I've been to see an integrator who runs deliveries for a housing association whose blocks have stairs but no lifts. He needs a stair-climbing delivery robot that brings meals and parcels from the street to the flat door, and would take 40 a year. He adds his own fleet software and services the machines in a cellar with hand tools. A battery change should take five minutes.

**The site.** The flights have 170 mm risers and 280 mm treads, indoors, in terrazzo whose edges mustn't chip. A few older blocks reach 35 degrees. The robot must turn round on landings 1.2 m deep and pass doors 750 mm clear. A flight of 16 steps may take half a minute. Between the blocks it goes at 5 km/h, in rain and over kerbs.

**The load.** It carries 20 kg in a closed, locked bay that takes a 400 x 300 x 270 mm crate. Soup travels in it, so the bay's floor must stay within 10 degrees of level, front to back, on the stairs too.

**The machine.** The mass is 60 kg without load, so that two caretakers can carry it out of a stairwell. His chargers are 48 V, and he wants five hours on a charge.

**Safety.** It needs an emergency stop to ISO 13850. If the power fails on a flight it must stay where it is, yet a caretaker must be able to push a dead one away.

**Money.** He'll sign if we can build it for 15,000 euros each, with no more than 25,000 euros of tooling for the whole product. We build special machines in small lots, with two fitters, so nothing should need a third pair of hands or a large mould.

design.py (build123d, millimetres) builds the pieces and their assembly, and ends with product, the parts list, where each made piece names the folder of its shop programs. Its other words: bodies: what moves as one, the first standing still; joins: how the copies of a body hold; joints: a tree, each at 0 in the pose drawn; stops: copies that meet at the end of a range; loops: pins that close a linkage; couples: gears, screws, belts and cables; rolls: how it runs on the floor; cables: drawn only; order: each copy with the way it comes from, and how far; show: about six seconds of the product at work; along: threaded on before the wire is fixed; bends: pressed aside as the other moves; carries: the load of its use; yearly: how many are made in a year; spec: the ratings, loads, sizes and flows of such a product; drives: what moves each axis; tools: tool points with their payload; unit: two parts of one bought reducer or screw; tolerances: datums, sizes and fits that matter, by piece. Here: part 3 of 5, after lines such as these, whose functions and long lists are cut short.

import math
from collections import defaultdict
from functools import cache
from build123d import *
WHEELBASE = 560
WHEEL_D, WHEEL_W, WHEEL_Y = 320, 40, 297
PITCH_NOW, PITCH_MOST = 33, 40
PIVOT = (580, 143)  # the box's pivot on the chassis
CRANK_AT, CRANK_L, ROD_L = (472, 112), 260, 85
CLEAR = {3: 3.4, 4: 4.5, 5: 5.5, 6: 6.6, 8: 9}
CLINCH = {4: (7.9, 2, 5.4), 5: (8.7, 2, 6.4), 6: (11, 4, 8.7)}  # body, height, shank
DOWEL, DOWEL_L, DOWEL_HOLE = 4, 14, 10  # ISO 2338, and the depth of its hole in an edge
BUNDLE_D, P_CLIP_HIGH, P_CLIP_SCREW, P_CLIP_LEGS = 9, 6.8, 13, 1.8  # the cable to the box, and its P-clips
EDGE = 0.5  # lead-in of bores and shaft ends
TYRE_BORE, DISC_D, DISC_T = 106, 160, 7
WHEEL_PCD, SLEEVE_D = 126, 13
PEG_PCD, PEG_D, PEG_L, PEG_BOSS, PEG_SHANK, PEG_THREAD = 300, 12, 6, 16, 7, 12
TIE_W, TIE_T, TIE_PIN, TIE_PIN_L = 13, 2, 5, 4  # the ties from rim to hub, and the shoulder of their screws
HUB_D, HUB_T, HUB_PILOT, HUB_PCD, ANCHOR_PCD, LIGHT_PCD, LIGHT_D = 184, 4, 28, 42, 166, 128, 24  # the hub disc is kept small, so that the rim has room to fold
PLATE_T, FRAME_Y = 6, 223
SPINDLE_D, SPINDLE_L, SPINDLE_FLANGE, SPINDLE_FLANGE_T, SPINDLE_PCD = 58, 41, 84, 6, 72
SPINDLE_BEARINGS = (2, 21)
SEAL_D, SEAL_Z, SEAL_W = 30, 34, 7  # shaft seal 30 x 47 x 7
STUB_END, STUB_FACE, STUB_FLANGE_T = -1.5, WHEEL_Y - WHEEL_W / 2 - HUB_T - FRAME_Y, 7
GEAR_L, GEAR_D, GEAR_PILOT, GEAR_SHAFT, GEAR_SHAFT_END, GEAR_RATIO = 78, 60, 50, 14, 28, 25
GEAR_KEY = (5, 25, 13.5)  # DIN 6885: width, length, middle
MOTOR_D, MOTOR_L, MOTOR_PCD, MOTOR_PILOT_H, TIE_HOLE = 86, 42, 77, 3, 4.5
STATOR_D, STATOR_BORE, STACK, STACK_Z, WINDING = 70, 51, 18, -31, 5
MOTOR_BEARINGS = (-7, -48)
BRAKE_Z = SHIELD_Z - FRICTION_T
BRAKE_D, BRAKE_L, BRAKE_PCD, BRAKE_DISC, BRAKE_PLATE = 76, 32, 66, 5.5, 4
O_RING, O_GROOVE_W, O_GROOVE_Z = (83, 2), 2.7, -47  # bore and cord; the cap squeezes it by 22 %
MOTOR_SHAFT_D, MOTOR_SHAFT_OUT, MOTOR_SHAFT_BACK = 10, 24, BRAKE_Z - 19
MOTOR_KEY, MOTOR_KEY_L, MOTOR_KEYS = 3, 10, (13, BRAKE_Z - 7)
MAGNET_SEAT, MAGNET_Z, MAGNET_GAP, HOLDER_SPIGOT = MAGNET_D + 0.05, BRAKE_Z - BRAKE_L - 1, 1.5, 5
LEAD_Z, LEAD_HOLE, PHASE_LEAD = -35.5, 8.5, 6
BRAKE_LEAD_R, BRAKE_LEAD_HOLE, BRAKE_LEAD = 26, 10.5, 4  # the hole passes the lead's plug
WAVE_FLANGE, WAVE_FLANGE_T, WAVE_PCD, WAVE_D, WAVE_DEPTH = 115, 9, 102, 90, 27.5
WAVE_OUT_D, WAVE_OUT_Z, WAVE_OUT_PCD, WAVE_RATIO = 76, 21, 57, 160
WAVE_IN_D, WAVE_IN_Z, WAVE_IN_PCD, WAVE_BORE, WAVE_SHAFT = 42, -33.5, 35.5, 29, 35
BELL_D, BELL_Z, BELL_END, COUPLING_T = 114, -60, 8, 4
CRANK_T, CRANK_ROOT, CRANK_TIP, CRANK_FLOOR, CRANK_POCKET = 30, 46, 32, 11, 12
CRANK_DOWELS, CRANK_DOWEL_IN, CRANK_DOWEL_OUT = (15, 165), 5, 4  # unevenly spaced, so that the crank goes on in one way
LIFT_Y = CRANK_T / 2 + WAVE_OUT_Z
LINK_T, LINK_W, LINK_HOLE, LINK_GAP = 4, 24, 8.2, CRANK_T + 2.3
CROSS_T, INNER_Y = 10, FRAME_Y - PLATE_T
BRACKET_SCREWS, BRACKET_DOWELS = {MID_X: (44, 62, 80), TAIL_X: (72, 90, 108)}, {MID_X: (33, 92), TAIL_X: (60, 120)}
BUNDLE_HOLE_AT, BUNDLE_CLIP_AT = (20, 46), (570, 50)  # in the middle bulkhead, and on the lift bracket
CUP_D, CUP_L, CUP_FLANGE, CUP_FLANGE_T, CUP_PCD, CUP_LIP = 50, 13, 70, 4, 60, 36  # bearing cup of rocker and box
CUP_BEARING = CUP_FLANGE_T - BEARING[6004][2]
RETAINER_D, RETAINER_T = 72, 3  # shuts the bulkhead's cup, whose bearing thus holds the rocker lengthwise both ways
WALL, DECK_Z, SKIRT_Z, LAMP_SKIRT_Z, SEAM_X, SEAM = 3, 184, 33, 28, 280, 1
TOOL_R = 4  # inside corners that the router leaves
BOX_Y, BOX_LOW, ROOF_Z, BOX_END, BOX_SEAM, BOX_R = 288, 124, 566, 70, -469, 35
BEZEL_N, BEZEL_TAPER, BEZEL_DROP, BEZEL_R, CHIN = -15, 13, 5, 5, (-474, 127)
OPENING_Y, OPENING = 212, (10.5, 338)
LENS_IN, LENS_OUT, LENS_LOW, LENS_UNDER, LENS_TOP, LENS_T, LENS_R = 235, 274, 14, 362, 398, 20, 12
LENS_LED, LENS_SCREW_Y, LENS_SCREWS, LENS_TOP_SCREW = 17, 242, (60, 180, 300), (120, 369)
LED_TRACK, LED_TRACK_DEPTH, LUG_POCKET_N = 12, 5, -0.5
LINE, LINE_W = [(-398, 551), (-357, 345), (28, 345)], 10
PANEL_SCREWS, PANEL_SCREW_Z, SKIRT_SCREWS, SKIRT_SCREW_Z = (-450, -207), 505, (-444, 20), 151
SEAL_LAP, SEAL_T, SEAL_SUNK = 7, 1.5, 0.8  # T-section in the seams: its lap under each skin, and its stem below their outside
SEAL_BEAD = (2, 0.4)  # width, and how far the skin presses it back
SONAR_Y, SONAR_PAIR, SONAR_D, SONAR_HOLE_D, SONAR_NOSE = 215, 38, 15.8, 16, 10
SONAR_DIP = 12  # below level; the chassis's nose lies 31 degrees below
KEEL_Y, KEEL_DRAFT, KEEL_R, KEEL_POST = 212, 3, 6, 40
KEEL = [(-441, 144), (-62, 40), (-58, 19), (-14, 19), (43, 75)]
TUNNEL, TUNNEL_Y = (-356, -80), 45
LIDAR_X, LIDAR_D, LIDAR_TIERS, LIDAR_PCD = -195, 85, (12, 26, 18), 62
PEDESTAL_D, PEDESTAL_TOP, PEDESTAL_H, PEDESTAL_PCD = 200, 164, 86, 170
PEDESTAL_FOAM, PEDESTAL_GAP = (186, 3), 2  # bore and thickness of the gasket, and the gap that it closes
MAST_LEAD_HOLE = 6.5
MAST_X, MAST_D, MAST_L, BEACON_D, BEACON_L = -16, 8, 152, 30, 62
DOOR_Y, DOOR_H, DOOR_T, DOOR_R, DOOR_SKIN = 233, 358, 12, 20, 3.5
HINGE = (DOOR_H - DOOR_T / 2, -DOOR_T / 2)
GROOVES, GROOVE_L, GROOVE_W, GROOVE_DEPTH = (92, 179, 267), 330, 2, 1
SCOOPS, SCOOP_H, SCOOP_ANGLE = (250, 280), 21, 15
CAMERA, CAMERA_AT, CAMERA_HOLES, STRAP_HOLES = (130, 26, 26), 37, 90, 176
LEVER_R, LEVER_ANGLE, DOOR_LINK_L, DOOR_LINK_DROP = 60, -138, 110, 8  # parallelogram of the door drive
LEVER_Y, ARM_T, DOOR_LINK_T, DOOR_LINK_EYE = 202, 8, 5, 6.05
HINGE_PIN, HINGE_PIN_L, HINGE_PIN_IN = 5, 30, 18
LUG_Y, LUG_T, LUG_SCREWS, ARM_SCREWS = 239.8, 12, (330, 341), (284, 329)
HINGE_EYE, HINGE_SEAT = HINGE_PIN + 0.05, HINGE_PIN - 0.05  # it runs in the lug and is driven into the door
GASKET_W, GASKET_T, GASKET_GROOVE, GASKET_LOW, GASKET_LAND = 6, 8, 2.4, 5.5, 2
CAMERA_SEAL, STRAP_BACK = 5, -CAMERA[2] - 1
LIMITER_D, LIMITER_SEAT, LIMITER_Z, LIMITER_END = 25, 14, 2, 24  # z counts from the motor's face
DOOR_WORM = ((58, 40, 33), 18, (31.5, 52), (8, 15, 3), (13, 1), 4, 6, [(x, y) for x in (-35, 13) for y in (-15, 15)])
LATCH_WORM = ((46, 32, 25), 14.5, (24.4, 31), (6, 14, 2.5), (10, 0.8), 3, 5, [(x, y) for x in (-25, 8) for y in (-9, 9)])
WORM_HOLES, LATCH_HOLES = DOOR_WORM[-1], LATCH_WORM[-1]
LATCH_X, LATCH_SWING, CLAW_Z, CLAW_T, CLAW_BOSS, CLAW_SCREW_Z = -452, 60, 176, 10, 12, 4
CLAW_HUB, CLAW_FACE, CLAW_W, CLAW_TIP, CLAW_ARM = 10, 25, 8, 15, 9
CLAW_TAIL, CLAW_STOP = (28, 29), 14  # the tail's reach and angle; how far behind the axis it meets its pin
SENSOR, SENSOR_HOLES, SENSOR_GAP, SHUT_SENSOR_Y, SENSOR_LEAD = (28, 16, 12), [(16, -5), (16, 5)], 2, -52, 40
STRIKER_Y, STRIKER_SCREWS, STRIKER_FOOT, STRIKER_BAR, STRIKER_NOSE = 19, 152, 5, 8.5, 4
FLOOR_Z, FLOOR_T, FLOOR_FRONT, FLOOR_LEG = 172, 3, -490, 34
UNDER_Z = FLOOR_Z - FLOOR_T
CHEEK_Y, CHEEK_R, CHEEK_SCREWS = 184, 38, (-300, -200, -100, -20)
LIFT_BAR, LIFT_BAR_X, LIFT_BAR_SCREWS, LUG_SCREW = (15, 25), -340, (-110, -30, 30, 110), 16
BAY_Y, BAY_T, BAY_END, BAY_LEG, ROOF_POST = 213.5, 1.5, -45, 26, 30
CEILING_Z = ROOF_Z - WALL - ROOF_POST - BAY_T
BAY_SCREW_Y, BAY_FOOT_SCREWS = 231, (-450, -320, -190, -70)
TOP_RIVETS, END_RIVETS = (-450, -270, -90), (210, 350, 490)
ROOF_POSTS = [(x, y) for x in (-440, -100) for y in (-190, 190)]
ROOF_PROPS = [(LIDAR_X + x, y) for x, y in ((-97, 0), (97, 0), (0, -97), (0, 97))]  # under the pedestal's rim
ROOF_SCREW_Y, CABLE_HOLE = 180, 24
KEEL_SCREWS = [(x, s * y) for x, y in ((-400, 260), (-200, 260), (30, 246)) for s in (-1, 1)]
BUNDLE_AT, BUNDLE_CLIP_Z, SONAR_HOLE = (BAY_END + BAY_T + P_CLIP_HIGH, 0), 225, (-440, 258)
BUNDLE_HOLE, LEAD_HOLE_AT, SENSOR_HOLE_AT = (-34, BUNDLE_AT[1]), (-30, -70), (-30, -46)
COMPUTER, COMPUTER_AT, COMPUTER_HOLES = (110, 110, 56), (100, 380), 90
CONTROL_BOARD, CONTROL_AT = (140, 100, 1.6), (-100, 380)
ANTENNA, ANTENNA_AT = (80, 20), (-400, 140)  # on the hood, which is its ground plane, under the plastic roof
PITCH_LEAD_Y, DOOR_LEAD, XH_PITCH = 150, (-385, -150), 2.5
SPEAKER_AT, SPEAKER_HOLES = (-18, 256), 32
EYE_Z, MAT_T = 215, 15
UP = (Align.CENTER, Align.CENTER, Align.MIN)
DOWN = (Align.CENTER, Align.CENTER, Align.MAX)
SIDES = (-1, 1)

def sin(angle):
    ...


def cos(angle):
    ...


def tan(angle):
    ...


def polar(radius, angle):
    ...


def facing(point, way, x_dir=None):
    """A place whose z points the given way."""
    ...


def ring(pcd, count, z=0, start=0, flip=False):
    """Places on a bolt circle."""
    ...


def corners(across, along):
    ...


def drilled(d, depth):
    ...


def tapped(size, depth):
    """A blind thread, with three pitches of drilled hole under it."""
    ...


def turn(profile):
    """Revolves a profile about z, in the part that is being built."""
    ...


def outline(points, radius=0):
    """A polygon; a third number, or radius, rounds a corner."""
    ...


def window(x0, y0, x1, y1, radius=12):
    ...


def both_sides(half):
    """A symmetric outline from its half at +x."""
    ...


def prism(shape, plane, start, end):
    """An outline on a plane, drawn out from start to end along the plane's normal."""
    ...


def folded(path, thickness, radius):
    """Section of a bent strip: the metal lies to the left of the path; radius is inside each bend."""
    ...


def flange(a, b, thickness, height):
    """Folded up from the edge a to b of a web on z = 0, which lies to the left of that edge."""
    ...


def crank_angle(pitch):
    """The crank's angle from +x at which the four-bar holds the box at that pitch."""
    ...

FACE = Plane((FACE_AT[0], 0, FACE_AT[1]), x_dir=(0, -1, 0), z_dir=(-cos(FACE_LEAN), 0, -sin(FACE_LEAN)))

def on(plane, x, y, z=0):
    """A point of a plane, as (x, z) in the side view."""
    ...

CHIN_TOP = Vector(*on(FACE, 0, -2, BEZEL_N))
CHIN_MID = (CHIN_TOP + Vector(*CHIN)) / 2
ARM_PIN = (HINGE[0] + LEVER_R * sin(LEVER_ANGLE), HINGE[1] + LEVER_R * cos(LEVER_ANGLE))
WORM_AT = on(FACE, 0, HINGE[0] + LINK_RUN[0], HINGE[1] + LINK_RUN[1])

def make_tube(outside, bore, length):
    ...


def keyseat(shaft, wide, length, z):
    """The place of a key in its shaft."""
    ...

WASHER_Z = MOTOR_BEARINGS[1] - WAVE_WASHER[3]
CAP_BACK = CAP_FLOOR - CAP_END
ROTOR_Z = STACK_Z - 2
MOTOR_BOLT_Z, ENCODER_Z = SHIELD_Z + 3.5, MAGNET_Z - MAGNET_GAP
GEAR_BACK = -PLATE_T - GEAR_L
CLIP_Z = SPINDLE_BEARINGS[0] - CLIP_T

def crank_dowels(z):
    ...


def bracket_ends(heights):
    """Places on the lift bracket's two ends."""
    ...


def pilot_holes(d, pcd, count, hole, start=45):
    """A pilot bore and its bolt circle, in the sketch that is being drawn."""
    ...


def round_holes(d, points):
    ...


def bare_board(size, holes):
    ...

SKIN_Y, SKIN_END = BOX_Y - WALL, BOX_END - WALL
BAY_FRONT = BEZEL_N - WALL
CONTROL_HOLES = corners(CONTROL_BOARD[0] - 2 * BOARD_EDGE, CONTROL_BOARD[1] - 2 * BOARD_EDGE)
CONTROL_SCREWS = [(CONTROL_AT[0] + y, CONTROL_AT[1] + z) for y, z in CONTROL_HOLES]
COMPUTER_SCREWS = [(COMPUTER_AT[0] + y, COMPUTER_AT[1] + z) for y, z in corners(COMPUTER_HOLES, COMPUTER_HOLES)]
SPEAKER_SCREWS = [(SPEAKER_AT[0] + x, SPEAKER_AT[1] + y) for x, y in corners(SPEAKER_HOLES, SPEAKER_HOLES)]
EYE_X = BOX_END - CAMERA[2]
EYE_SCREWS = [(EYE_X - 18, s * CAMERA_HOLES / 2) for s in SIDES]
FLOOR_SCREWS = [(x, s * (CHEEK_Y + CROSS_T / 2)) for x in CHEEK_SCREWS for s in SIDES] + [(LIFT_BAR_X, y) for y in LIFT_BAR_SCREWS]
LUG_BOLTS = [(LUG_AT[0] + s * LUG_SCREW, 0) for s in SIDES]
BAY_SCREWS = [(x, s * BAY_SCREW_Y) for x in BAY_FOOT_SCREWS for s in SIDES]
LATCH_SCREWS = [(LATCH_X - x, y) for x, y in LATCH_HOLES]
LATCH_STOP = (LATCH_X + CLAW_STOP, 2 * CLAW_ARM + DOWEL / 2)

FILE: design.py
STRIKER_BACK = -DOOR_T - CAMERA_SEAL - 0.5 - STRIKER_BAR
SENSOR_SEATS = {"shut": Pos(on(FACE, 0, STRIKER_Y, STRIKER_BACK)[0] + SENSOR_GAP, SHUT_SENSOR_Y),  # looks at the striker's bar
                "locked": Pos(LATCH_X, 0) * Rot(0, 0, CLAW_TAIL[1]) * Pos(CLAW_TAIL[0] + SENSOR_GAP, 0)}  # looks at the claw's tail
SENSOR_SCREWS = [tuple((seat * Pos(p)).position)[:2] for seat in SENSOR_SEATS.values() for p in SENSOR_HOLES]
SENSOR_LEADS = {name: tuple((seat * Pos(SENSOR_LEAD, 0)).position)[:2] for name, seat in SENSOR_SEATS.items()}
LEAD_HOLES = [(SONAR_HOLE[0], s * SONAR_HOLE[1]) for s in SIDES] + [LEAD_HOLE_AT, SENSOR_HOLE_AT, *SENSOR_LEADS.values()]
SKIRT_SEATS = [facing((x, s * SKIN_Y, SKIRT_SCREW_Z), (0, s, 0)) for s in SIDES for x in SKIRT_SCREWS] + [facing((SKIN_END, s * ROOF_SCREW_Y, SKIRT_SCREW_Z), (1, 0, 0)) for s in SIDES]
BUNDLE_CLIP_SCREW = (BUNDLE_AT[1] - P_CLIP_SCREW, BUNDLE_CLIP_Z)


@cache
def make_cheek():
    with BuildPart() as cheek:  # carries the floor on the pivot
        with BuildSketch():
            add(outline([(LIFT_BAR_X - 10, UNDER_Z), (LIFT_BAR_X - 10, 140, 4), (-56, 56, 20), (-CHEEK_R + 1, 5), (CHEEK_R - 8, 20), (0, 90, 30), (0, UNDER_Z)]))
            Circle(CHEEK_R)
            pilot_holes(CUP_D, CUP_PCD, 4, 4)
            add(outline([(-22, 151), (-22, 60), (-110, 90), (-110, 151)], 8), mode=Mode.SUBTRACT)
            add(outline([(-124, 151), (-124, 94), (-260, 133), (-260, 151)], 7), mode=Mode.SUBTRACT)
            round_holes(CLEAR[6], [(LIFT_BAR_X, UNDER_Z - LIFT_BAR[1] / 2)])
        extrude(amount=CROSS_T)
        with Locations([facing((x, UNDER_Z, CROSS_T / 2), (0, 1, 0)) for x in CHEEK_SCREWS]):
            tapped(5, 12)
    return cheek.part


@cache
def make_lift_bar():
    with BuildPart() as bar:  # spreads the rod's push to the cheeks
        Box(LIFT_BAR[0], 2 * CHEEK_Y, LIFT_BAR[1], align=DOWN)
        with Locations([(0, y) for y in LIFT_BAR_SCREWS]):
            tapped(5, 12)
        with Locations([facing((0, s * CHEEK_Y, -LIFT_BAR[1] / 2), (0, s, 0)) for s in SIDES]):
            tapped(6, 14)
    return bar.part


@cache
def make_floor():
    side, end, first, last, half = SKIN_Y - 2 * FLOOR_T, SKIN_END - 2 * FLOOR_T, BOX_SEAM + 6, BOX_END - BOX_R - 1, BOX_Y - BOX_R - 1
    web = [(FLOOR_FRONT, 262, 4), (first - 4, 270), (first, 270), (first, side), (last, side), (last, side - 8), (end - 8, half), (end, half)]
    with BuildPart() as floor:
        with BuildSketch():
            add(outline(web + [(p[0], -p[1], *p[2:]) for p in reversed(web)]))
            round_holes(CLEAR[5], FLOOR_SCREWS)
            round_holes(CLEAR[6], LUG_BOLTS)
            round_holes(CLINCH[4][2], BAY_SCREWS + KEEL_SCREWS + EYE_SCREWS)
            round_holes(3, SPEAKER_SCREWS + SENSOR_SCREWS)
            round_holes(DOWEL, [LATCH_STOP])
            round_holes(20, [BUNDLE_HOLE])
            round_holes(12, LEAD_HOLES)
            round_holes(CLAW_BOSS + 0.1, [(LATCH_X, 0)])
            round_holes(CLEAR[3], LATCH_SCREWS)
            with Locations(SPEAKER_AT):
                pilot_holes(5, 20, 6, 5)
        extrude(amount=-FLOOR_T)
        for a, b in (((first, -side), (last, -side)), ((end, -half), (end, half)), ((last, side), (first, side))):
            add(mirror(flange(a, b, FLOOR_T, FLOOR_LEG), Plane.XY, mode=Mode.PRIVATE))
        with Locations([Pos(0, 0, -FLOOR_Z) * seat for seat in SKIRT_SEATS]):
            drilled(CLINCH[4][2], FLOOR_T)
    return floor.part


def bay_wall(door_drive):
    """The wall on the -y side, seen from outside, with its four flanges toward the viewer."""
    back, low, high, end = BAY_FRONT - 2 * BAY_T, FLOOR_Z + 2 * BAY_T, CEILING_Z - 2 * BAY_T, BAY_END - 2 * BAY_T
    front = [on(FACE, 0, y, back) for y in (362, 22)]
    folds = [((front[1][0] + 8, low), (end - 8, low)), ((end, low + 8), (end, high - 8)), ((end - 8, high), (front[0][0] + 8, high)), tuple(front)]
    web = [p for a, b in folds for p in (a, b)]
    with BuildPart() as wall:
        with BuildSketch():
            add(outline(web))
            round_holes(CLEAR[4], [(x, PANEL_SCREW_Z) for x in PANEL_SCREWS])
            if door_drive:
                round_holes(14, [WORM_AT])
                round_holes(CLEAR[4], [(WORM_AT[0] - x, WORM_AT[1] + y) for x, y in WORM_HOLES])
        extrude(amount=BAY_T)
        for (a, b), leg in zip(folds, (BAY_LEG, BAY_LEG, BAY_LEG, BAY_LEG + 12)):
            add(flange(a, b, BAY_T, leg))
        out = BAY_SCREW_Y - BAY_Y
        with Locations([facing((x, FLOOR_Z, out), (0, -1, 0)) for x in BAY_FOOT_SCREWS]):
            drilled(CLEAR[4], BAY_T)
        with Locations([facing((x, CEILING_Z, out), (0, 1, 0)) for x in TOP_RIVETS] + [facing((BAY_END, z, out), (1, 0, 0)) for z in END_RIVETS]):
            drilled(4.1, BAY_T)
        with Locations([facing((*on(FACE, 0, y, BAY_FRONT), x - BAY_Y), (FACE.z_dir.X, FACE.z_dir.Z, 0)) for x, y in BEZEL_SCREWS + HINGE_SCREWS if x > 0]):
            drilled(CLEAR[4], BAY_T)
    return wall.part


@cache
def make_right_bay_wall():
    return bay_wall(False)


@cache
def make_left_bay_wall():
    return mirror(bay_wall(True), Plane.XY)


@cache
def make_bay_hood():
    top, end = CEILING_Z + BAY_T, BAY_END + BAY_T
    with BuildPart() as hood:  # ceiling and end wall in one
        add(prism(folded([(-512, CEILING_Z), (BAY_END, CEILING_Z), (BAY_END, FLOOR_Z + 4)], BAY_T, BAY_T), Plane.XZ, -BAY_Y - BAY_LEG, BAY_Y + BAY_LEG))
        with Locations([Pos(x, s * BAY_SCREW_Y, top) for x in TOP_RIVETS for s in SIDES] + [facing((end, s * BAY_SCREW_Y, z), (1, 0, 0)) for z in END_RIVETS for s in SIDES]):
            drilled(4.1, BAY_T)
        with Locations([Pos(x, y, top) for x, y in ROOF_POSTS + ROOF_PROPS] + [facing((end, y, z), (1, 0, 0)) for y, z in COMPUTER_SCREWS]):
            drilled(CLEAR[4], BAY_T)
        with Locations(facing((end, *BUNDLE_CLIP_SCREW), (1, 0, 0))):
            drilled(CLINCH[5][2], BAY_T)
        with Locations([facing((end, y, z), (1, 0, 0)) for y, z in CONTROL_SCREWS]):
            drilled(4.2, BAY_T)
        with Locations((*DOOR_LEAD, top)):
            drilled(12, BAY_T)  # for the door camera's lead
    return hood.part


@cache
def make_cargo_mat():
    with BuildPart() as mat:
        with BuildSketch():
            add(window(FLOOR_FRONT + 14, 3 - BAY_Y, BAY_END - 2, BAY_Y - 3, 5))
            round_holes(14, [p for p in FLOOR_SCREWS + LUG_BOLTS if p[0] < BAY_END])
            add(window(FLOOR_FRONT - 12, -66, LATCH_X + 76, 50), mode=Mode.SUBTRACT)  # room for the latch and its sensors
        extrude(amount=MAT_T)
    return mat.part


# ---------------------------------------------------------------- box skin


KEEL_TOP = UNDER_Z - KEEL_POST


@cache
def keel_body(inset):
    """The wedge under the box, inset by so much, and run on a little above the box's bottom."""
    top = KEEL[0][1]
    bends = [(*p, KEEL_R + 2) for p in KEEL[1:]]
    with BuildSketch() as side:
        add(outline([(KEEL[0][0], top + 20), KEEL[0], *bends, (KEEL[-1][0] + (top + 20 - KEEL[-1][1]) * tan(KEEL_DRAFT), top + 20)]))
        if inset:
            offset(amount=-inset, kind=Kind.ARC)
        add(window(-500, 0, 200, top - 5, 0), mode=Mode.INTERSECT)
    across = [(KEEL_Y - inset + (z - KEEL[2][1]) * tan(KEEL_DRAFT), z) for z in (0, top)]
    with BuildPart() as body:
        add(prism(side.sketch, Plane.XZ, -300, 300))
        add(prism(outline(both_sides(across)), Plane.YZ, -500, 200), mode=Mode.INTERSECT)
        fillet([e for e in body.edges() if abs(e.center().Y) > 200 and e.center().Z < top - 6], KEEL_R - inset)
    return body.part


def keel_plan():
    """The flat rim closes the box's bottom, just inside the panels."""
    half = [(BOX_SEAM + SEAM, SKIN_Y - SEAM, 2), (SKIN_END - SEAM, SKIN_Y - SEAM, BOX_R - WALL - SEAM)]
    return outline(half + [(x, -y, r) for x, y, r in reversed(half)])

def keel_openings():
    """The tunnel for the crank, and a slot for each cheek."""
    return [window(TUNNEL[0], -TUNNEL_Y, TUNNEL[1], TUNNEL_Y, 8)] + [window(-50, s * (CHEEK_Y - 10), CHEEK_R + 1, s * (CHEEK_Y + 21), 6) for s in SIDES]


@cache
def make_keel():
    with BuildPart() as keel:
        add(keel_body(0) & prism(keel_plan(), Plane.XY, 0, KEEL_TOP))
        add(prism(keel_plan(), Plane.XY, KEEL_TOP - WALL, KEEL_TOP))
        add(keel_body(WALL), mode=Mode.SUBTRACT)
        for opening in keel_openings():
            add(prism(opening, Plane.XY, 0, KEEL_TOP), mode=Mode.SUBTRACT)
        with Locations((*BUNDLE_AT, KEEL[2][1] + WALL)):
            drilled(20, WALL)
        with Locations((BUNDLE_AT[0], PITCH_LEAD_Y, KEEL[2][1] + WALL)):
            drilled(12, WALL)
        with Locations([(x, y, KEEL_TOP) for x, y in KEEL_SCREWS] + [Pos(*SPEAKER_AT) * p for p in ring(20, 6, KEEL_TOP)]):
            drilled(5, WALL)
    return keel.part


@cache
def box_body(inset):
    """The skin of the box, inset by so much, and run on past the bezel's seam and the skirt."""
    with BuildPart() as body:
        add(prism(window(BOX_SEAM - 30, BOX_LOW - 30, BOX_END - inset, ROOF_Z - inset, 0), Plane.XZ, inset - BOX_Y, BOX_Y - inset))
        fillet([e for e in body.edges() if e.center().X > BOX_SEAM and e.center().Z > BOX_LOW], BOX_R - inset)
    return body.part


def line_path():
    with BuildLine() as path:
        FilletPolyline(*LINE, radius=25)
    return path.wire()


def light_line(width):
    with BuildSketch() as line:
        SlotArc(line_path(), width)
    return line.sketch


@cache
def make_right_side_panel():
    with BuildPart() as panel:
        add(box_body(0))
        add(box_body(WALL), mode=Mode.SUBTRACT)
        add(prism(window(BOX_SEAM + SEAM / 2, BOX_LOW, BOX_END + 1, ROOF_Z + 1, 0), Plane.XZ, BOX_Y - BOX_R, BOX_Y + 1), mode=Mode.INTERSECT)
        add(prism(light_line(LINE_W), Plane.XZ, 0, BOX_Y + 1), mode=Mode.SUBTRACT)
        with Locations([facing((x, -BOX_Y, z), (0, -1, 0)) for x, z in [(x, PANEL_SCREW_Z) for x in PANEL_SCREWS] + [(x, SKIRT_SCREW_Z) for x in SKIRT_SCREWS]]):
            drilled(5, WALL)
    return panel.part


@cache
def make_left_side_panel():
    return mirror(make_right_side_panel(), Plane.XZ)


@cache
def make_right_light_line():
    with BuildPart() as line:  # a flexible light strip, laid in the panel's slot
        add(prism(light_line(LINE_W - 0.2), Plane.XZ, BOX_Y - BOX_R, BOX_Y + 1))
        add(box_body(0), mode=Mode.INTERSECT)
        add(box_body(10), mode=Mode.SUBTRACT)
    return line.part


@cache
def make_left_light_line():
    return mirror(make_right_light_line(), Plane.XZ)


@cache
def make_roof():
    half = BOX_Y - BOX_R - SEAM
    with BuildPart() as roof:  # runs on down the far end, between the side panels
        add(prism(folded([(BOX_SEAM + SEAM / 2, ROOF_Z - WALL), (SKIN_END, ROOF_Z - WALL), (SKIN_END, BOX_LOW)], WALL, BOX_R - WALL), Plane.XZ, -half, half))
        with Locations([Pos(x, y, ROOF_Z) for x, y in ROOF_POSTS] + [Pos(LIDAR_X, 0) * p for p in ring(PEDESTAL_PCD, 4, ROOF_Z, 45)] + [facing((BOX_END, s * ROOF_SCREW_Y, SKIRT_SCREW_Z), (1, 0, 0)) for s in SIDES]):
            drilled(5, WALL)
        with Locations((LIDAR_X, 0, ROOF_Z)):
            drilled(3 * CABLE_HOLE, WALL)
        with BuildSketch(Plane.YZ.offset(BOX_END)):
            with Locations((0, EYE_Z)):
                SlotOverall(CAMERA[0] + 2, CAMERA[1] + 2)
        extrude(amount=-WALL, mode=Mode.SUBTRACT)
    return roof.part


def skin_section(inset, taper=0):
    """The box in section at the bezel's seam, or so far into the bezel, from the floor up."""
    half, top = BOX_Y - inset - taper * tan(BEZEL_TAPER), ROOF_Z - inset - taper * tan(BEZEL_DROP)
    return Plane.YZ.offset(BOX_SEAM - taper) * outline(both_sides([(half, FLOOR_Z + 1), (half, top, BOX_R - inset)]))


@cache
def make_bezel_seal():
    with BuildPart() as seal:  # its stem fills the seam, and its wings lie under bezel, roof and side panels
        for inset, mode in ((WALL, Mode.ADD), (WALL + SEAL_T, Mode.SUBTRACT)):
            loft([skin_section(inset, SEAL_LAP), skin_section(inset), skin_section(inset).moved(Pos(SEAL_LAP, 0, 0))], ruled=True, mode=mode)
        extrude(skin_section(SEAL_SUNK) - skin_section(WALL + SEAL_T), SEAM / 2, both=True)
        bead = skin_section(WALL - SEAL_BEAD[1]) - skin_section(WALL + SEAL_T)
        extrude(bead.moved(Pos(SEAL_LAP, 0, 0)), SEAL_BEAD[0], dir=(-1, 0, 0))
    return seal.part


@cache
def make_roof_seal():
    def layer(inset, thickness, start):
        return folded([(start, ROOF_Z - inset), (BOX_END - inset, ROOF_Z - inset), (BOX_END - inset, FLOOR_Z + 1)], thickness, BOX_R - inset)

    with BuildPart() as seal:  # the same section between roof and side panel
        add(prism(layer(WALL + SEAL_T, SEAL_T, BOX_SEAM + SEAL_LAP), Plane.XZ, -SEAL_LAP, SEAL_LAP))
        add(prism(layer(WALL, WALL - SEAL_SUNK, BOX_SEAM + SEAM / 2), Plane.XZ, -SEAM / 2, SEAM / 2))
        for start in (-SEAL_LAP, SEAL_LAP - SEAL_BEAD[0]):
            add(prism(layer(WALL, SEAL_BEAD[1], BOX_SEAM + SEAL_LAP), Plane.XZ, start, start + SEAL_BEAD[0]))
    return seal.part


@cache
def bezel_body(inset):
    """The tapered lamp end of the box with its chin, inset by so much, and run on past the seam."""
    past = BOX_SEAM + 25
    with BuildSketch() as side:
        add(outline([(past + 9, ROOF_Z + 50), on(FACE, 0, LENS_TOP + 50, BEZEL_N), (CHIN_TOP.X, CHIN_TOP.Y, 8), (*CHIN, 8), (past + 9, BOX_LOW - 34 * tan(30))]))
        if inset:
            offset(amount=-inset)
        add(window(-600, 0, past, 700, 0), mode=Mode.INTERSECT)
    plan = [(x, BOX_Y - inset / cos(BEZEL_TAPER) + (x - BOX_SEAM) * tan(BEZEL_TAPER)) for x in (-560, past + 5)]
    slope = [(x, ROOF_Z - inset + (x - BOX_SEAM) * tan(BEZEL_DROP)) for x in (past + 9, -570)]
    with BuildPart() as body:
        add(prism(outline(plan + [(x, -y) for x, y in reversed(plan)]), Plane.XY, 0, 700))
        add(prism(outline(slope + [(-570, -10), (past + 9, -10)]), Plane.XZ, -320, 320), mode=Mode.INTERSECT)
        fillet([e for e in body.edges() if e.center().Z > 500 and abs(e.center().Y) > 200], BOX_R - inset)
        add(prism(side.sketch, Plane.XZ, -320, 320), mode=Mode.INTERSECT)
        front = body.faces().sort_by(Axis(FACE.origin, FACE.z_dir))[-1]
        fillet(front.edges().sort_by(Axis.Z)[1:], BEZEL_R - inset)  # it runs on down the chin
    return body.part


def bezel_opening():
    return window(-OPENING_Y, OPENING[0], OPENING_Y, OPENING[1], TOOL_R)


BEZEL_SCREWS = [(s * LENS_SCREW_Y, y) for s in SIDES for y in LENS_SCREWS]
BROW_SCREWS = [(s * LENS_TOP_SCREW[0], LENS_TOP_SCREW[1]) for s in SIDES]
HINGE_SCREWS = [(s * LUG_Y, y) for s in SIDES for y in LUG_SCREWS]
LED_Y, LED_TOP, LED_LEAD = LENS_OUT - LENS_LED, LENS_TOP - LENS_LED + 2, 40
SONAR_SEATS = {s: facing((CHIN_MID.X, s * SONAR_Y, CHIN_MID.Y), (-cos(SONAR_DIP), 0, -sin(SONAR_DIP)), (0, s, 0)) for s in SIDES}
SONAR_BORES = [seat * Pos(s * SONAR_PAIR / 2, 0, 4) for seat in SONAR_SEATS.values() for s in SIDES]


@cache
def make_bezel():
    with BuildPart() as bezel:
        add(bezel_body(0))
        add(bezel_body(WALL), mode=Mode.SUBTRACT)
        split(bisect_by=Plane.YZ.offset(BOX_SEAM - SEAM / 2), keep=Keep.BOTTOM)
        add(prism(bezel_opening(), FACE, BAY_FRONT - 1, 0), mode=Mode.SUBTRACT)
        with Locations([Location(FACE) * Pos(x, y, BEZEL_N) for x, y in BEZEL_SCREWS + BROW_SCREWS + HINGE_SCREWS + [(LED_Y, LED_LEAD)]]):
            drilled(5, WALL)
        with Locations(SONAR_BORES):
            drilled(SONAR_HOLE_D, 4 * WALL)
    return bezel.part


def led_path():
    with BuildLine() as path:
        FilletPolyline((-LED_Y, LENS_LOW + 16), (-LED_Y, LED_TOP), (LED_Y, LED_TOP), (LED_Y, LENS_LOW + 16), radius=18)
    return path.wire()


def led_track(width):
    with BuildSketch() as track:
        SlotArc(led_path(), width)
    return track.sketch


def lug_pockets():
    """They hide the hinge lugs"""
    return [window(s * (LENS_IN - 10), LUG_SCREWS[0] - 11, s * (LENS_IN + 14), LENS_UNDER, 3) for s in SIDES]


def lens_outline():
    return outline(both_sides([(LENS_OUT, LENS_LOW, LENS_R + 4), (LENS_OUT, LENS_TOP, BOX_R - 2)]))


def lens_opening():
    return window(-LENS_IN, LENS_LOW - 20, LENS_IN, LENS_UNDER, TOOL_R)


@cache
def make_red_lens():
    front = BEZEL_N + LENS_T
    with BuildPart() as lens:
        add(prism(lens_outline(), Plane.XY, BEZEL_N, front))
        fillet(lens.edges().group_by(Axis.Z)[-1], LENS_R)
        add(prism(lens_opening(), Plane.XY, BEZEL_N, front), mode=Mode.SUBTRACT)
        add(prism(led_track(LED_TRACK), Plane.XY, BEZEL_N, BEZEL_N + LED_TRACK_DEPTH), mode=Mode.SUBTRACT)  # for the light strip
        for pocket in lug_pockets():
            add(prism(pocket, Plane.XY, BEZEL_N, LUG_POCKET_N), mode=Mode.SUBTRACT)
        with Locations([facing((x, y, BEZEL_N), (0, 0, -1)) for x, y in BEZEL_SCREWS + BROW_SCREWS]):
            tapped(4, 11)
    return lens.part


@cache
def make_red_strip():
    with BuildPart() as strip:
        add(prism(led_track(10), Plane.XY, BEZEL_N, BEZEL_N + 2.5))
    return strip.part


PEDESTAL_LEAD = 54


@cache
def make_pedestal():
    with BuildPart() as pedestal:
        for inset, mode in ((0, Mode.ADD), (WALL, Mode.SUBTRACT)):
            profile = outline([(0, 0), (PEDESTAL_D / 2 - inset, 0), (PEDESTAL_TOP / 2 - inset, PEDESTAL_H - inset, 14 - inset), (0, PEDESTAL_H - inset)])
            revolve(Plane.XZ * profile.face(), Axis.Z, mode=mode)
        with PolarLocations(PEDESTAL_PCD / 2 + 3.5, 4, 45):  # feet
            Box(17, 12, 12, align=UP)
        add(make_tube(PEDESTAL_D + 2, PEDESTAL_FOAM[0], PEDESTAL_GAP), mode=Mode.SUBTRACT)
        with Locations(ring(PEDESTAL_PCD, 4, 0, 45, flip=True)):
            drilled(5, 9)  # for heat-set inserts
        with Locations(ring(LIDAR_PCD, 4, PEDESTAL_H, 45)):
            drilled(CLEAR[4], WALL)
        with Locations((0, 0, PEDESTAL_H)):
            drilled(CABLE_HOLE, WALL)
        with Locations((0, PEDESTAL_LEAD, PEDESTAL_H)):
            drilled(MAST_LEAD_HOLE, WALL)
    return pedestal.part


@cache
def make_pedestal_gasket():
    with BuildPart() as gasket:  # squeezed by a third
        add(make_tube(PEDESTAL_D - 1, PEDESTAL_FOAM[0] + 0.6, PEDESTAL_FOAM[1]))
    return gasket.part


# ---------------------------------------------------------------- door and its drive


def scoop_plane(top):
    """The slanted floor of the finger scoop at the door's top or bottom edge; its y points to that edge."""
    s = 1 if top else -1
    return Plane((0, DOOR_H - SCOOP_H if top else SCOOP_H, 0), x_dir=(s, 0, 0), z_dir=(0, s * sin(SCOOP_ANGLE), cos(SCOOP_ANGLE)))


def scoop_outline(top):
    return window(-SCOOPS[top] / 2, -10, SCOOPS[top] / 2, SCOOP_H + 15, 8)


def door_pockets():
    """The back is pocketed between ribs."""
    return [window(x0, y0, x0 + 120, y0 + 125, 10) for x0 in (-190, -60, 70) for y0 in (66, 201)]


def door_outline():
    return outline(both_sides([(DOOR_Y, 0, DOOR_R), (DOOR_Y, DOOR_H)]))


def camera_window():
    with BuildSketch() as opening:
        with Locations((0, CAMERA_AT)):
            SlotOverall(CAMERA[0] + 1, CAMERA[1] + 1)
    return opening.sketch


def gasket_path(grown=0):
    """The middle of the gasket, which lies on the bezel round its opening."""
    x = OPENING_Y + GASKET_LAND + GASKET_W / 2 + grown
    return window(-x, GASKET_LOW - grown, x, OPENING[1] + GASKET_LAND + GASKET_W / 2 + grown, 10 + grown)


@cache
def make_door_gasket():
    with BuildPart() as gasket:  # soft half-closed EPDM foam, which the latch squeezes by a third with about 25 N
        extrude(gasket_path(GASKET_W / 2) - gasket_path(-GASKET_W / 2), GASKET_T, dir=(0, 0, 1))
    return gasket.part


@cache
def make_camera_seal():
    with BuildPart() as seal:  # glued behind a window, where the camera squeezes it by a third
        with BuildSketch():
            SlotOverall(CAMERA[0] + 6.6, CAMERA[1] + 6.6)
            SlotOverall(CAMERA[0] - 3, CAMERA[1] - 3, mode=Mode.SUBTRACT)
        extrude(amount=CAMERA_SEAL)
    return seal.part


STRAP_INSERTS = [(s * STRAP_HOLES / 2, CAMERA_AT) for s in SIDES]
STRIKER_INSERTS = [(s * STRIKER_SCREWS / 2, STRIKER_Y) for s in SIDES]
ARM_INSERTS = [(-LEVER_Y - ARM_T / 2, y) for y in ARM_SCREWS]


@cache
def make_door():
    with BuildPart() as door:
        add(prism(door_outline(), Plane.XY, -DOOR_T, 0))
        fillet(door.edges().filter_by(Axis.X).group_by(Axis.Y)[-1], DOOR_T / 2 - 0.01)  # round about the hinge
        for top in (False, True):
            add(prism(scoop_outline(top), scoop_plane(top), 0, 20), mode=Mode.SUBTRACT)
        with BuildSketch():
            with Locations([(0, y) for y in GROOVES]):
                SlotOverall(GROOVE_L, GROOVE_W)
        extrude(amount=-GROOVE_DEPTH, mode=Mode.SUBTRACT)
        add(prism(camera_window(), Plane.XY, -DOOR_T, 0), mode=Mode.SUBTRACT)
        for pocket in door_pockets():
            add(prism(pocket, Plane.XY, -DOOR_T, -DOOR_SKIN), mode=Mode.SUBTRACT)
        with Locations((0, 0, GASKET_GROOVE - DOOR_T - GASKET_T)):
            add(make_door_gasket(), mode=Mode.SUBTRACT)
        with Locations([facing((s * DOOR_Y, *HINGE), (s, 0, 0)) for s in SIDES]):
            drilled(HINGE_SEAT, HINGE_PIN_IN)
        with Locations([facing((x, y, -DOOR_T), (0, 0, -1)) for x, y in STRAP_INSERTS + STRIKER_INSERTS + ARM_INSERTS]):
            drilled(5, 8.5)  # for heat-set inserts
    return door.part


@cache
def make_hinge_lug():
    with BuildPart() as lug:  # x runs up the face, y outward
        with BuildSketch():
            add(window(LUG_SCREWS[0] - 7, BEZEL_N, HINGE[0] + 7, -1, 1.5))
            round_holes(HINGE_EYE, [HINGE])
        extrude(amount=LUG_T)
        with Locations([facing((y, BEZEL_N, LUG_T / 2), (0, -1, 0)) for y in LUG_SCREWS]):
            drilled(4, -1 - BEZEL_N)
    return lug.part


@cache
def make_door_arm():
    (y, z), back, (low, high) = ARM_PIN, -DOOR_T, ARM_SCREWS
    with BuildPart() as arm:  # x runs up the face, y outward
        with BuildSketch():
            add(outline([(low - 6, back), (high + 6, back), (high + 6, back - 5, 1), (y + 9, back - 5, 3), (y + 9, z - 9, 8), (y - 9, z - 9, 8), (low + 9, back - 5, 3), (low - 6, back - 5, 1)]))
            round_holes(5, [ARM_PIN])
        extrude(amount=ARM_T)
        with Locations([facing((x, back, ARM_T / 2), (0, 1, 0)) for x in ARM_SCREWS]):
            drilled(CLEAR[4], 5)
    return arm.part


@cache
def make_door_lever():
    hub = LIMITER_D / 2 + 0.5
    with BuildPart() as lever:  # clamped between the limiter's linings
        with BuildSketch():
            add(outline([(-hub, -hub, 12), (hub, -hub, 20), (LEVER_R + 8, -7, 6), (LEVER_R + 8, 7, 6), (hub, hub, 20), (-hub, hub, 12)]))
            Circle(LIMITER_SEAT / 2, mode=Mode.SUBTRACT)
            round_holes(5, [(LEVER_R, 0)])
        extrude(amount=DOOR_LINK_T)
    return lever.part


LEVER_Z = BAY_Y + BAY_T - LEVER_Y - DOOR_LINK_T
LIMITER_SCREW = facing((-LIMITER_D / 2, 0, (LIMITER_Z + LEVER_Z) / 2 + 0.2), (-1, 0, 0))


@cache
def make_limiter_hub():
    bore, flat, seat = DOOR_WORM[3][0] / 2, DOOR_WORM[3][2], LIMITER_SEAT / 2 - 0.02
    with BuildPart() as hub:
        turn([(bore, LIMITER_Z, EDGE), (LIMITER_D / 2, LIMITER_Z, 0.3), (LIMITER_D / 2, LEVER_Z), (seat, LEVER_Z), (seat, LIMITER_END, EDGE), (bore, LIMITER_END)])
        with Locations((-flat - 0.02, 0, 3.2)):
            Box(1.5, 6, LIMITER_END - 4, align=(Align.MAX, Align.CENTER, Align.MIN))  # the bore's flat takes the torque
        with Locations(LIMITER_SCREW):
            drilled(4, LIMITER_D / 2 - 2)
    return hub.part


@cache
def make_limiter_nut():
    start = LEVER_Z + DOOR_LINK_T
    with BuildPart() as nut:  # with its lining and disc springs
        with Locations((0, 0, start)):
            Cylinder(LIMITER_D / 2, 5, align=UP)
        with BuildSketch(Plane.XY.offset(start)):
            RegularPolygon(9.5, 6, major_radius=False)
        extrude(amount=LIMITER_END - 1 - start)
        Hole(LIMITER_SEAT / 2)
    return nut.part


@cache
def make_door_link():
    with BuildPart() as link:
        with BuildSketch():
            with Locations((DOOR_LINK_L / 2, 0)):
                SlotCenterToCenter(DOOR_LINK_L, 16)
            round_holes(DOOR_LINK_EYE, [(0, 0), (DOOR_LINK_L, 0)])
        extrude(amount=DOOR_LINK_T)
    return link.part


def make_worm_gearbox(case, end, motor, shaft, bush, size, depth, holes):
    with BuildPart() as box:  # its face lies on z = 0, and its motor toward -x
        with Locations((end - case[0] / 2, 0)):
            Box(*case, align=DOWN)
        fillet(box.edges().filter_by(Axis.Z), 3)
        with Locations(facing((end - case[0], 0, -case[2] / 2), (-1, 0, 0))):
            Cylinder(motor[0] / 2, motor[1], align=UP)
        Cylinder(bush[0] / 2, bush[1], align=UP)
        with Locations((0, 0, bush[1])):
            drilled(shaft[0] + 0.1, bush[1] + 20)
        with Locations(holes):
            drilled(size, depth)
    return box.part


@cache
def make_worm_shaft(d, length, flat):
    with BuildPart() as shaft:
        turn([(0, -19.9), (d / 2 - 0.01, -19.9), (d / 2 - 0.01, length, EDGE), (0, length)])
        with Locations((-flat, 0, 3)):
            Box(2, d, length, align=(Align.MAX, Align.CENTER, Align.MIN), mode=Mode.SUBTRACT)
    return shaft.part


def claw_outline():
    """x points to the door; the hook's inner face holds the striker's nose, and the tail meets a pin and a sensor."""
    hub, face, back, arm = CLAW_HUB, CLAW_FACE, CLAW_FACE + CLAW_W, CLAW_ARM
    tail = [(-math.sqrt(CLAW_TAIL[0] ** 2 - y**2), y, 2) for y in (-2 * arm, -arm)]
    return outline([(-hub, hub, 9), (hub, hub, 9), (hub, -arm, 4), (face, -arm, 4), (face, CLAW_TIP, 2), (back, CLAW_TIP, 5), (back, -2 * arm, 12), *tail, (-hub, -arm, 4)])


CLAW_BOSS_L = CLAW_Z - UNDER_Z - 1
CLAW_SCREW = facing((-CLAW_HUB, 0, CLAW_SCREW_Z), (-1, 0, 0))


@cache
def make_latch_claw():
    with BuildPart() as claw:  # its boss runs in the floor, which takes a pull on the door
        extrude(claw_outline(), CLAW_T, dir=(0, 0, 1))
        Cylinder(CLAW_BOSS / 2, CLAW_BOSS_L, align=DOWN)
        Hole(LATCH_WORM[3][0] / 2)
        with Locations(CLAW_SCREW):
            drilled(4, CLAW_HUB - 1)  # a set screw bears on the shaft's flat
    return claw.part


@cache
def make_striker():
    nose = FACE.to_local_coords(Vector(LATCH_X - CLAW_FACE, 0, CLAW_Z + CLAW_T)).Z - STRIKER_NOSE
    back, foot, bridge = -DOOR_T, STRIKER_SCREWS / 2, STRIKER_BACK + STRIKER_BAR
    bar, shank = STRIKER_BACK, CLAW_TIP + 5
    half = [(foot - 12, bridge, 2), (foot - 7, back), (foot + 6, back), (foot + 6, back - STRIKER_FOOT, 1), (foot - 5, back - STRIKER_FOOT, 1), (foot - 5, back - 9, 2), (foot - 12, bar, 5)]
    finger = [(shank + 10, bar, 4), (shank + 10, nose - 8, 8), (-STRIKER_NOSE, nose - 8, 4), (-STRIKER_NOSE, nose), (shank, nose, 3), (shank, bar, 3)]
    with BuildPart() as striker:  # x runs across the door, y outward; it bridges the camera's seal
        with BuildSketch():
            add(outline(half + finger + [(-x, *rest) for x, *rest in reversed(half)]))
            with Locations((0, nose)):
                Circle(STRIKER_NOSE)
        extrude(amount=ARM_T)
        with Locations([facing((s * foot, back, ARM_T / 2), (0, 1, 0)) for s in SIDES]):
            drilled(CLEAR[4], STRIKER_FOOT)
    return striker.part


@cache
def make_camera_strap():
    foot, web, back = STRAP_HOLES / 2 + 7, CAMERA[0] / 2 + 6, STRAP_BACK
    with BuildPart() as strap:
        path = [(foot, -DOOR_T), (web, -DOOR_T), (web, back), (-web, back), (-web, -DOOR_T), (-foot, -DOOR_T)]
        add(prism(folded(path, BAY_T, BAY_T), Plane.XZ, -9, 9))
        with Locations([(s * x / 2, 0, z) for s in SIDES for x, z in ((STRAP_HOLES, -DOOR_T), (CAMERA_HOLES, back))]):
            drilled(CLEAR[4], BAY_T)
    return strap.part


@cache
def make_camera_stand():
    with BuildPart() as stand:  # holds the forward camera
        add(prism(folded([(EYE_X - 28, FLOOR_Z), (EYE_X, FLOOR_Z), (EYE_X, EYE_Z + 12)], BAY_T, BAY_T), Plane.XZ, -56, 56))
        with Locations([Pos(x, y, FLOOR_Z + BAY_T) for x, y in EYE_SCREWS] + [facing((EYE_X, s * CAMERA_HOLES / 2, EYE_Z), (1, 0, 0)) for s in SIDES]):
            drilled(CLEAR[4], BAY_T)
    return stand.part


# ---------------------------------------------------------------- sensors and box electrics


@cache
def make_camera():
    with BuildPart() as camera:  # its glass lies on z = 0
        with BuildSketch():
            SlotOverall(*CAMERA[:2])
        extrude(amount=-CAMERA[2])
        with Locations([(x, 0) for x in (-47, -12, 15, 47)]):
            drilled(11, 0.6)
        with Locations([facing((s * CAMERA_HOLES / 2, 0, -CAMERA[2]), (0, 0, -1)) for s in SIDES]):
            drilled(4, 8)
    return camera.part


@cache
def make_sonar():
    with BuildPart() as sonar:  # sender and receiver, whose faces lie on z = 0
        with Locations((0, 0, -SONAR_NOSE)):
            Box(SONAR_PAIR + SONAR_D + 6, 22, 12, align=DOWN)
        with Locations([(s * SONAR_PAIR / 2, 0) for s in SIDES]):
            Cylinder(SONAR_D / 2, SONAR_NOSE, align=DOWN)
    return sonar.part


@cache
def make_sensor():
    with BuildPart() as sensor:  # its face lies on x = 0
        Box(*SENSOR, align=(Align.MIN, Align.CENTER, Align.MIN))
        fillet(sensor.edges().filter_by(Axis.Z), 1)
        with Locations(SENSOR_HOLES):
            Hole(CLEAR[3] / 2)
    return sensor.part


@cache
def make_antenna():
    with BuildPart() as antenna:
        Cylinder(ANTENNA[0] / 2, ANTENNA[1], align=UP)
        fillet(antenna.edges().group_by(Axis.Z)[-1], 6)
    return antenna.part


@cache
def make_lidar_base():
    with BuildPart() as base:
        turn([(0, 0), (LIDAR_D / 2, 0, 1), (LIDAR_D / 2, LIDAR_TIERS[0], 1), (0, LIDAR_TIERS[0])])
        with Locations(ring(LIDAR_PCD, 4, 0, 45, flip=True)):
            drilled(4, 8)
    return base.part


@cache
def make_lidar_cap():
    with BuildPart() as cap:
        turn([(0, 0), (LIDAR_D / 2 + 1, 0, 1), (LIDAR_D / 2 + 1, LIDAR_TIERS[2], 2), (0, LIDAR_TIERS[2])])
        with Locations((0, 0, 6)):
            with PolarLocations(LIDAR_D / 2, 24):
                Box(26, 4, LIDAR_TIERS[2], align=UP, mode=Mode.SUBTRACT)  # between the cooling fins
        with Locations((MAST_X, 0, LIDAR_TIERS[2])):
            drilled(6, 10)
    return cap.part


@cache
def make_mast():
    with BuildPart() as mast:
        turn([(0, -8), (3, -8, EDGE), (3, 0), (8, 0), (8, 8, 2), (MAST_D / 2, 8), (MAST_D / 2, MAST_L + 15), (0, MAST_L + 15)])
    return mast.part


@cache
def make_beacon():
    with BuildPart() as beacon:
        Cylinder(BEACON_D / 2, BEACON_L, align=UP)
        fillet(beacon.edges().filter_by(GeomType.CIRCLE), 9)
        Cylinder(MAST_D / 2, 15, align=UP, mode=Mode.SUBTRACT)
    return beacon.part


@cache
def make_computer():
    with BuildPart() as computer:  # fanless
        Box(*COMPUTER, align=UP)
        fillet(computer.edges().filter_by(Axis.Z), 6)
        with Locations((0, 0, COMPUTER[2])):
            with GridLocations(10, 0, 9, 1):
                Box(5, COMPUTER[1], 14, align=DOWN, mode=Mode.SUBTRACT)
        with Locations([facing((x, y, 0), (0, 0, -1)) for x, y in corners(COMPUTER_HOLES, COMPUTER_HOLES)]):
            drilled(4, 8)
    return computer.part


@cache
def make_control_board():
    return bare_board(CONTROL_BOARD, CONTROL_HOLES)


@cache
def make_speaker():
    with BuildPart() as speaker:  # faces down through the floor
        with BuildSketch():
            RectangleRounded(40, 40, 4)
            round_holes(CLEAR[3], corners(SPEAKER_HOLES, SPEAKER_HOLES))
        extrude(amount=2)
        turn([(0, 2), (18, 2), (11, 10), (11, 18, 1), (0, 18)])
        Cone(16, 6, 5, align=UP, mode=Mode.SUBTRACT)
    return speaker.part


# ---------------------------------------------------------------- where each copy goes, and in which order

PLACES, BODIES, JOINS, ORDER = defaultdict(list), defaultdict(list, frame=[]), [], []
PX, NX, PY, NY, PZ, NZ = (1, 0, 0), (-1, 0, 0), (0, 1, 0), (0, -1, 0), (0, 0, 1), (0, 0, -1)
FLIP = Rot(180, 0, 0)
CHASSIS = Pos(0, 0, WHEEL_D / 2) * Rot(0, 0, 90)
BOX = CHASSIS * Pos(PIVOT[0], 0, PIVOT[1]) * Rot(0, PITCH_NOW, 0)
FRONT = BOX * Location(FACE)
LIFT = CHASSIS * facing((CRANK_AT[0], LIFT_Y, CRANK_AT[1]), NY, NX)
WORM = BOX * facing((WORM_AT[0], BAY_Y + BAY_T, WORM_AT[1]), NY, NX)
LATCH = BOX * facing((LATCH_X, 0, UNDER_Z), PZ, NX)
CRANK_NOW = crank_angle(PITCH_NOW)
KNEE = Vector(*CRANK_AT) + polar(CRANK_L, CRANK_NOW)
WHEELS = {f"{end} {side}": (x, s) for end, x in (("lamp", 0), ("far", WHEELBASE)) for side, s in (("left", 1), ("right", -1))}
DRIVES = {name: CHASSIS * facing((x, s * FRAME_Y, 0), (0, s, 0), NX if x else PX) for name, (x, s) in WHEELS.items()}
COPY, MOTORS = {}, {}  # the copies that joints and drives name; each motor's body and place


def point(frame, *p):
    return (frame * Pos(*p)).position


def heading(frame, way):
    return point(frame, *way) - frame.position


def upright(y):
    """The place of a piece that is drawn in the side view: it reaches from y toward -y."""
    return Location(Plane.XZ.offset(-y))


def crosswise(x):
    """The place of a piece that is drawn in the end view: it reaches from x toward +x."""
    return Location(Plane.YZ.offset(x))


def join(how, copies, base):
    JOINS.extend([copy, base, how] for copy in ([copies] if isinstance(copies, str) else copies))


class Steps:
    """Steps of assembly. Places and ways count in the frame; what is put belongs to the body."""

    def __init__(self, frame, body, steps=None):
        self.frame, self.body, self.steps = frame, body, [] if steps is None else steps

    def within(self, place=Pos(), body=None):
        return Steps(self.frame * place, body or self.body, self.steps)

    def aside(self, place=Pos(), body=None):
        return Steps(self.frame * place, body or self.body)

    def step(self, copies, way, travel):
        self.steps.append({"put": copies, "from": heading(self.frame, way), "travel": travel} if self.steps else {"put": copies})

    def copy(self, name, place=Pos(), body=None):
        PLACES[name].append(self.frame * place)
        BODIES[body or self.body].append(f"{name}-{len(PLACES[name])}")
        return BODIES[body or self.body][-1]

    def put(self, name, place=Pos(), way=PZ, travel=50, body=None):
        self.step([copy := self.copy(name, place, body)], way, travel)
        return copy

    def unit(self, parts, way=PZ, travel=50):
        """The parts of one bought unit, each (name, place, body)."""
        self.step(copies := [self.copy(*part) for part in parts], way, travel)
        return copies

    def many(self, name, places, travel, way=PZ):
        """Copies that go in along the first one's own axis."""
        places = [p if isinstance(p, Location) else Pos(*p) for p in places]
        return self.unit([(name, p) for p in places], heading(places[0], way), travel)

    def screws(self, kind, size, length, places):
        return self.many(f"{kind} screw M{size}x{length}", places, length + 8)

    def bearing(self, number, z, way, travel, inner=None, outer=None):
        return self.unit([(f"Bearing {number} inner ring", Pos(0, 0, z), inner), (f"Bearing {number} outer ring", Pos(0, 0, z), outer)], way, travel)

    def then(self, *moves):
        """Gives the last step's way out further moves."""
        step = self.steps[-1]
        step["path"] = [step.pop("from").normalized() * step.pop("travel"), *(heading(self.frame, move) for move in moves)]

    def group(self, name, other, way=PZ, travel=50):
        ORDER.append({"group": name, "steps": other.steps})
        self.step([f"@{name}"], way, travel)


def fit_dowels(steps, places, base, name="Dowel", length=DOWEL_L):
    """Dowels in two opposite edges. They stand out by a side plate's thickness."""
    for some in (places[: len(places) // 2], places[len(places) // 2 :]):
        join("press", steps.many(name, [p * Pos(0, 0, PLATE_T - length) for p in some], length + 2), base)


def fit_motor(motor, name):
    """Builds a motor module onto its gearing. Its flanges and the cap's screw heads are bedded in sealant, which is left out"""
    fixed, turning = motor.body, f"{name} rotor"
    housing = motor.put("Motor housing", way=NZ, travel=15)
    stator = motor.unit([("Stator", Pos(0, 0, STACK_Z)), ("Windings", Pos(0, 0, STACK_Z)), ("Hall board", Pos(0, 0, STACK_Z - WINDING - 1.2))], NZ, 40)[0]
    core = motor.aside(body=turning)
    shaft = core.put("Motor shaft")
    rotor = core.put("Rotor", Pos(0, 0, ROTOR_Z), NZ, 80)
    join("press", [core.bearing(6001, z, way, 50, outer=fixed)[0] for z, way in zip(MOTOR_BEARINGS, (PZ, NZ))], shaft)
    core.many("Motor key", [keyseat(MOTOR_SHAFT_D, MOTOR_KEY, MOTOR_KEY_L, z) for z in MOTOR_KEYS], 30, PX)
    join("glue", [rotor, holder := core.put("Magnet holder", way=NZ, travel=10)], shaft)
    join("glue", core.put("Encoder magnet", Pos(0, 0, MAGNET_Z), NZ, 10), holder)
    join("glue", stator, housing)
    motor.group(f"{name} motor shaft", core, NZ, 75)
    motor.put("Wave washer", Pos(0, 0, WASHER_Z), NZ, 50)
    motor.put("End shield", way=NZ)
    motor.screws("Cap", 3, 55, ring(MOTOR_PCD, 4, MOTOR_BOLT_Z, 45, flip=True))
    motor.put("O-ring", Pos(0, 0, O_GROOVE_Z + O_GROOVE_W / 2), NZ, 45)
    motor.put("Friction plate", Pos(0, 0, BRAKE_Z), NZ, 40)
    brake = Pos(0, 0, BRAKE_Z) * FLIP
    motor.unit([("Brake body", brake), ("Brake plate", brake), ("Brake disc", brake, turning)], NZ, 40)
    cap = motor.put("Motor cap", way=NZ, travel=50)
    motor.screws("Cap", 4, 45, ring(BRAKE_PCD, 3, CAP_BACK, 60, flip=True))
    join("glue", motor.put("Encoder", Pos(0, 0, ENCODER_Z), NZ, 12), cap)
    join("glue", motor.many("Motor grommet", [facing((MOTOR_D / 2, 0, LEAD_Z), PX)], 10), housing)
    join("glue", motor.many("Brake grommet", [Pos(BRAKE_LEAD_R, 0, CAP_BACK) * FLIP], 10), cap)
    COPY[name, "motor"], MOTORS[name] = [stator, rotor], (fixed, motor.frame)


def fit_drive(plate, name):
    """Spindle from outside, gear motor from inside, on the plate that stands already."""
    drive, wheel = Steps(DRIVES[name], plate.body, plate.steps), f"{name} wheel"
    spindle = drive.aside()
    housing = spindle.put("Spindle housing")
    outer = spindle.bearing(6005, SPINDLE_BEARINGS[1], PZ, 25, inner=wheel)[0]
    join("press", spindle.put("Shaft seal", Pos(0, 0, SEAL_Z), PZ, 10), housing)
    stub = spindle.put("Stub shaft", body=wheel)
    join("press", [outer, spindle.bearing(6005, SPINDLE_BEARINGS[0], NZ, 25, inner=wheel)[0]], stub)
    join("snap", spindle.put("Circlip", Pos(0, 0, CLIP_Z), NZ, 10, wheel), stub)
    gear, (x, s) = drive.aside(), WHEELS[name]
    leads_up = Rot(0, 0, 45 * s if x else -45 * s)
    _, output, sun = gear.unit([("Gearhead housing", Pos()), ("Gearhead output", Pos(), wheel), ("Gearhead input", leads_up, f"{name} rotor")])
    gear.put("Gearhead key", keyseat(GEAR_SHAFT, *GEAR_KEY), PX, 40, wheel)
    fit_motor(gear.within(Pos(0, 0, GEAR_BACK) * leads_up), name)
    drive.group(f"{name} spindle", spindle, PZ, 10)
    drive.group(f"{name} gear motor", gear, NZ, 36)
    drive.screws("Cap", 5, 20, ring(SPINDLE_PCD, 4, SPINDLE_FLANGE_T, 45))
    join("press", drive.put("End cap", Pos(0, 0, STUB_FACE), PZ, 10, wheel), stub)
    COPY[name, "gearing"] = [sun, output]

def fit_wheel(robot, name):
    x, s = WHEELS[name]
    hub = Steps(DRIVES[name] * Pos(0, 0, STUB_FACE + HUB_T), f"{name} wheel", robot.steps)
    wheel = hub.aside()
    plate = wheel.put("Hub disc", Pos(0, 0, -HUB_T))
    join("press", wheel.many("Clinch nut M6", ring(WHEEL_PCD, 6, -HUB_T, 30, flip=True), 8), plate)
    tyre = hub.aside()
    COPY[name, "tyre"] = Steps(CHASSIS, hub.body, tyre.steps).put("Tyre", Pos(x, 0, 0) * upright(s * WHEEL_Y))
    tyre.many("Wheel sleeve", ring(WHEEL_PCD, 6, start=30), WHEEL_W + 5)
    tyre.many("Rim peg", ring(PEG_PCD, 6), WHEEL_W + 5, NZ)
    tyre.many("Rim screw", ring(PEG_PCD, 6, WHEEL_W), 15)
    wheel.group(f"{name} tyre", tyre, PZ, 25)
    wheel.many("Wheel tie", [Rot(0, 0, 60 * k) * Pos(ANCHOR_PCD / 2, 0, -PEG_L - TIE_T) for k in range(6)], 10, NZ)
    wheel.many("Tie screw", ring(ANCHOR_PCD, 6, -HUB_T, flip=True) + ring(PEG_PCD, 6, -PEG_L, flip=True), 15)
    hub.group(f"{name} wheel", wheel, PZ, 25)
    hub.screws("Cap", 6, 10, ring(HUB_PCD, 6))
    hub.put("Outer disc", Pos(0, 0, WHEEL_W), PZ, 10)
    hub.screws("Sunk", 6, 55, ring(WHEEL_PCD, 6, WHEEL_W + DISC_T, 30))


def fit_cup(cup, inner, retained=False):
    """A bearing cup on the plate that stands already; returns the cup and the bearing's inner ring."""
    copy = cup.put("Bearing cup", travel=20)
    if not retained:
        cup.screws("Cap", 4, 12, ring(CUP_PCD, 4, CUP_FLANGE_T, 45))
    race, outer = cup.bearing(6004, CUP_BEARING, PZ, 20, inner=inner)
    join("press", outer, copy)
    if retained:
        cup.put("Bearing retainer", Pos(0, 0, CUP_FLANGE_T), travel=20)
        cup.screws("Cap", 4, 16, ring(CUP_PCD, 4, CUP_FLANGE_T + RETAINER_T, 45))
    return copy, race


def fit_bushes(eye, base):
    """Two bushes in an eye that reaches from z = 0 to the crank's thickness, and the sleeve in them."""
    join("press", [eye.put("Link bush", Pos(0, 0, CRANK_T), PZ, 20), eye.put("Link bush", FLIP, NZ, 20)], base)
    eye.put("Link sleeve", Pos(0, 0, CRANK_T / 2), PZ, 40, "rod")


def fit_link_bolt(pin):
    half = LINK_GAP / 2 + LINK_T
    pin.screws("Cap", 8, 50, [Pos(0, 0, half)])
    pin.many("Lock nut M8", [Pos(0, 0, -half) * FLIP], 15)


def levelling_drive():
    lift = Steps(LIFT, "frame")
    plate = Steps(CHASSIS * upright(LIFT_Y + CROSS_T), "frame", lift.steps)
    fit_dowels(plate, bracket_ends(BRACKET_DOWELS), plate.put("Lift bracket"))
    fit_clip(plate.within(facing((*BUNDLE_CLIP_AT, CROSS_T), PZ, PY)), 10)
    turned = Rot(0, 0, CRANK_NOW + 180)
    _, output, shaft = lift.unit([("Reducer housing", Pos()), ("Reducer output", turned, "crank"), ("Reducer input", Pos(), "crank rotor")], PZ, 40)
    spinning = lift.within(body="crank rotor")
    spinning.put("Coupling", way=NZ, travel=10)
    spinning.screws("Cap", 3, 8, ring(WAVE_IN_PCD, 6, WAVE_IN_Z - COUPLING_T, flip=True))
    lift.put("Bell", way=NZ, travel=55)
    lift.screws("Cap", 4, 30, ring(WAVE_PCD, 12, WAVE_FLANGE_T))
    fit_motor(lift.within(Pos(0, 0, BELL_Z)), "crank")
    seat = lift.within(Pos(0, 0, WAVE_OUT_Z) * turned, "crank")
    arm = seat.aside()  # pins and bushes are pressed in on the bench, so that no press loads the reducer's bearing
    crank = COPY["crank"] = arm.put("Crank")
    join("press", [arm.put(name, place, NZ, DOWEL_L) for name, place in zip(("Dowel", "Diamond pin"), crank_dowels(-CRANK_DOWEL_OUT))], crank)
    fit_bushes(arm.within(Pos(CRANK_L, 0)), crank)
    seat.group("crank", arm, PZ, 15)
    seat.screws("Cap", 4, 16, ring(WAVE_OUT_PCD, 12, CRANK_FLOOR))
    COPY["crank", "gearing"] = [shaft, output]
    return lift
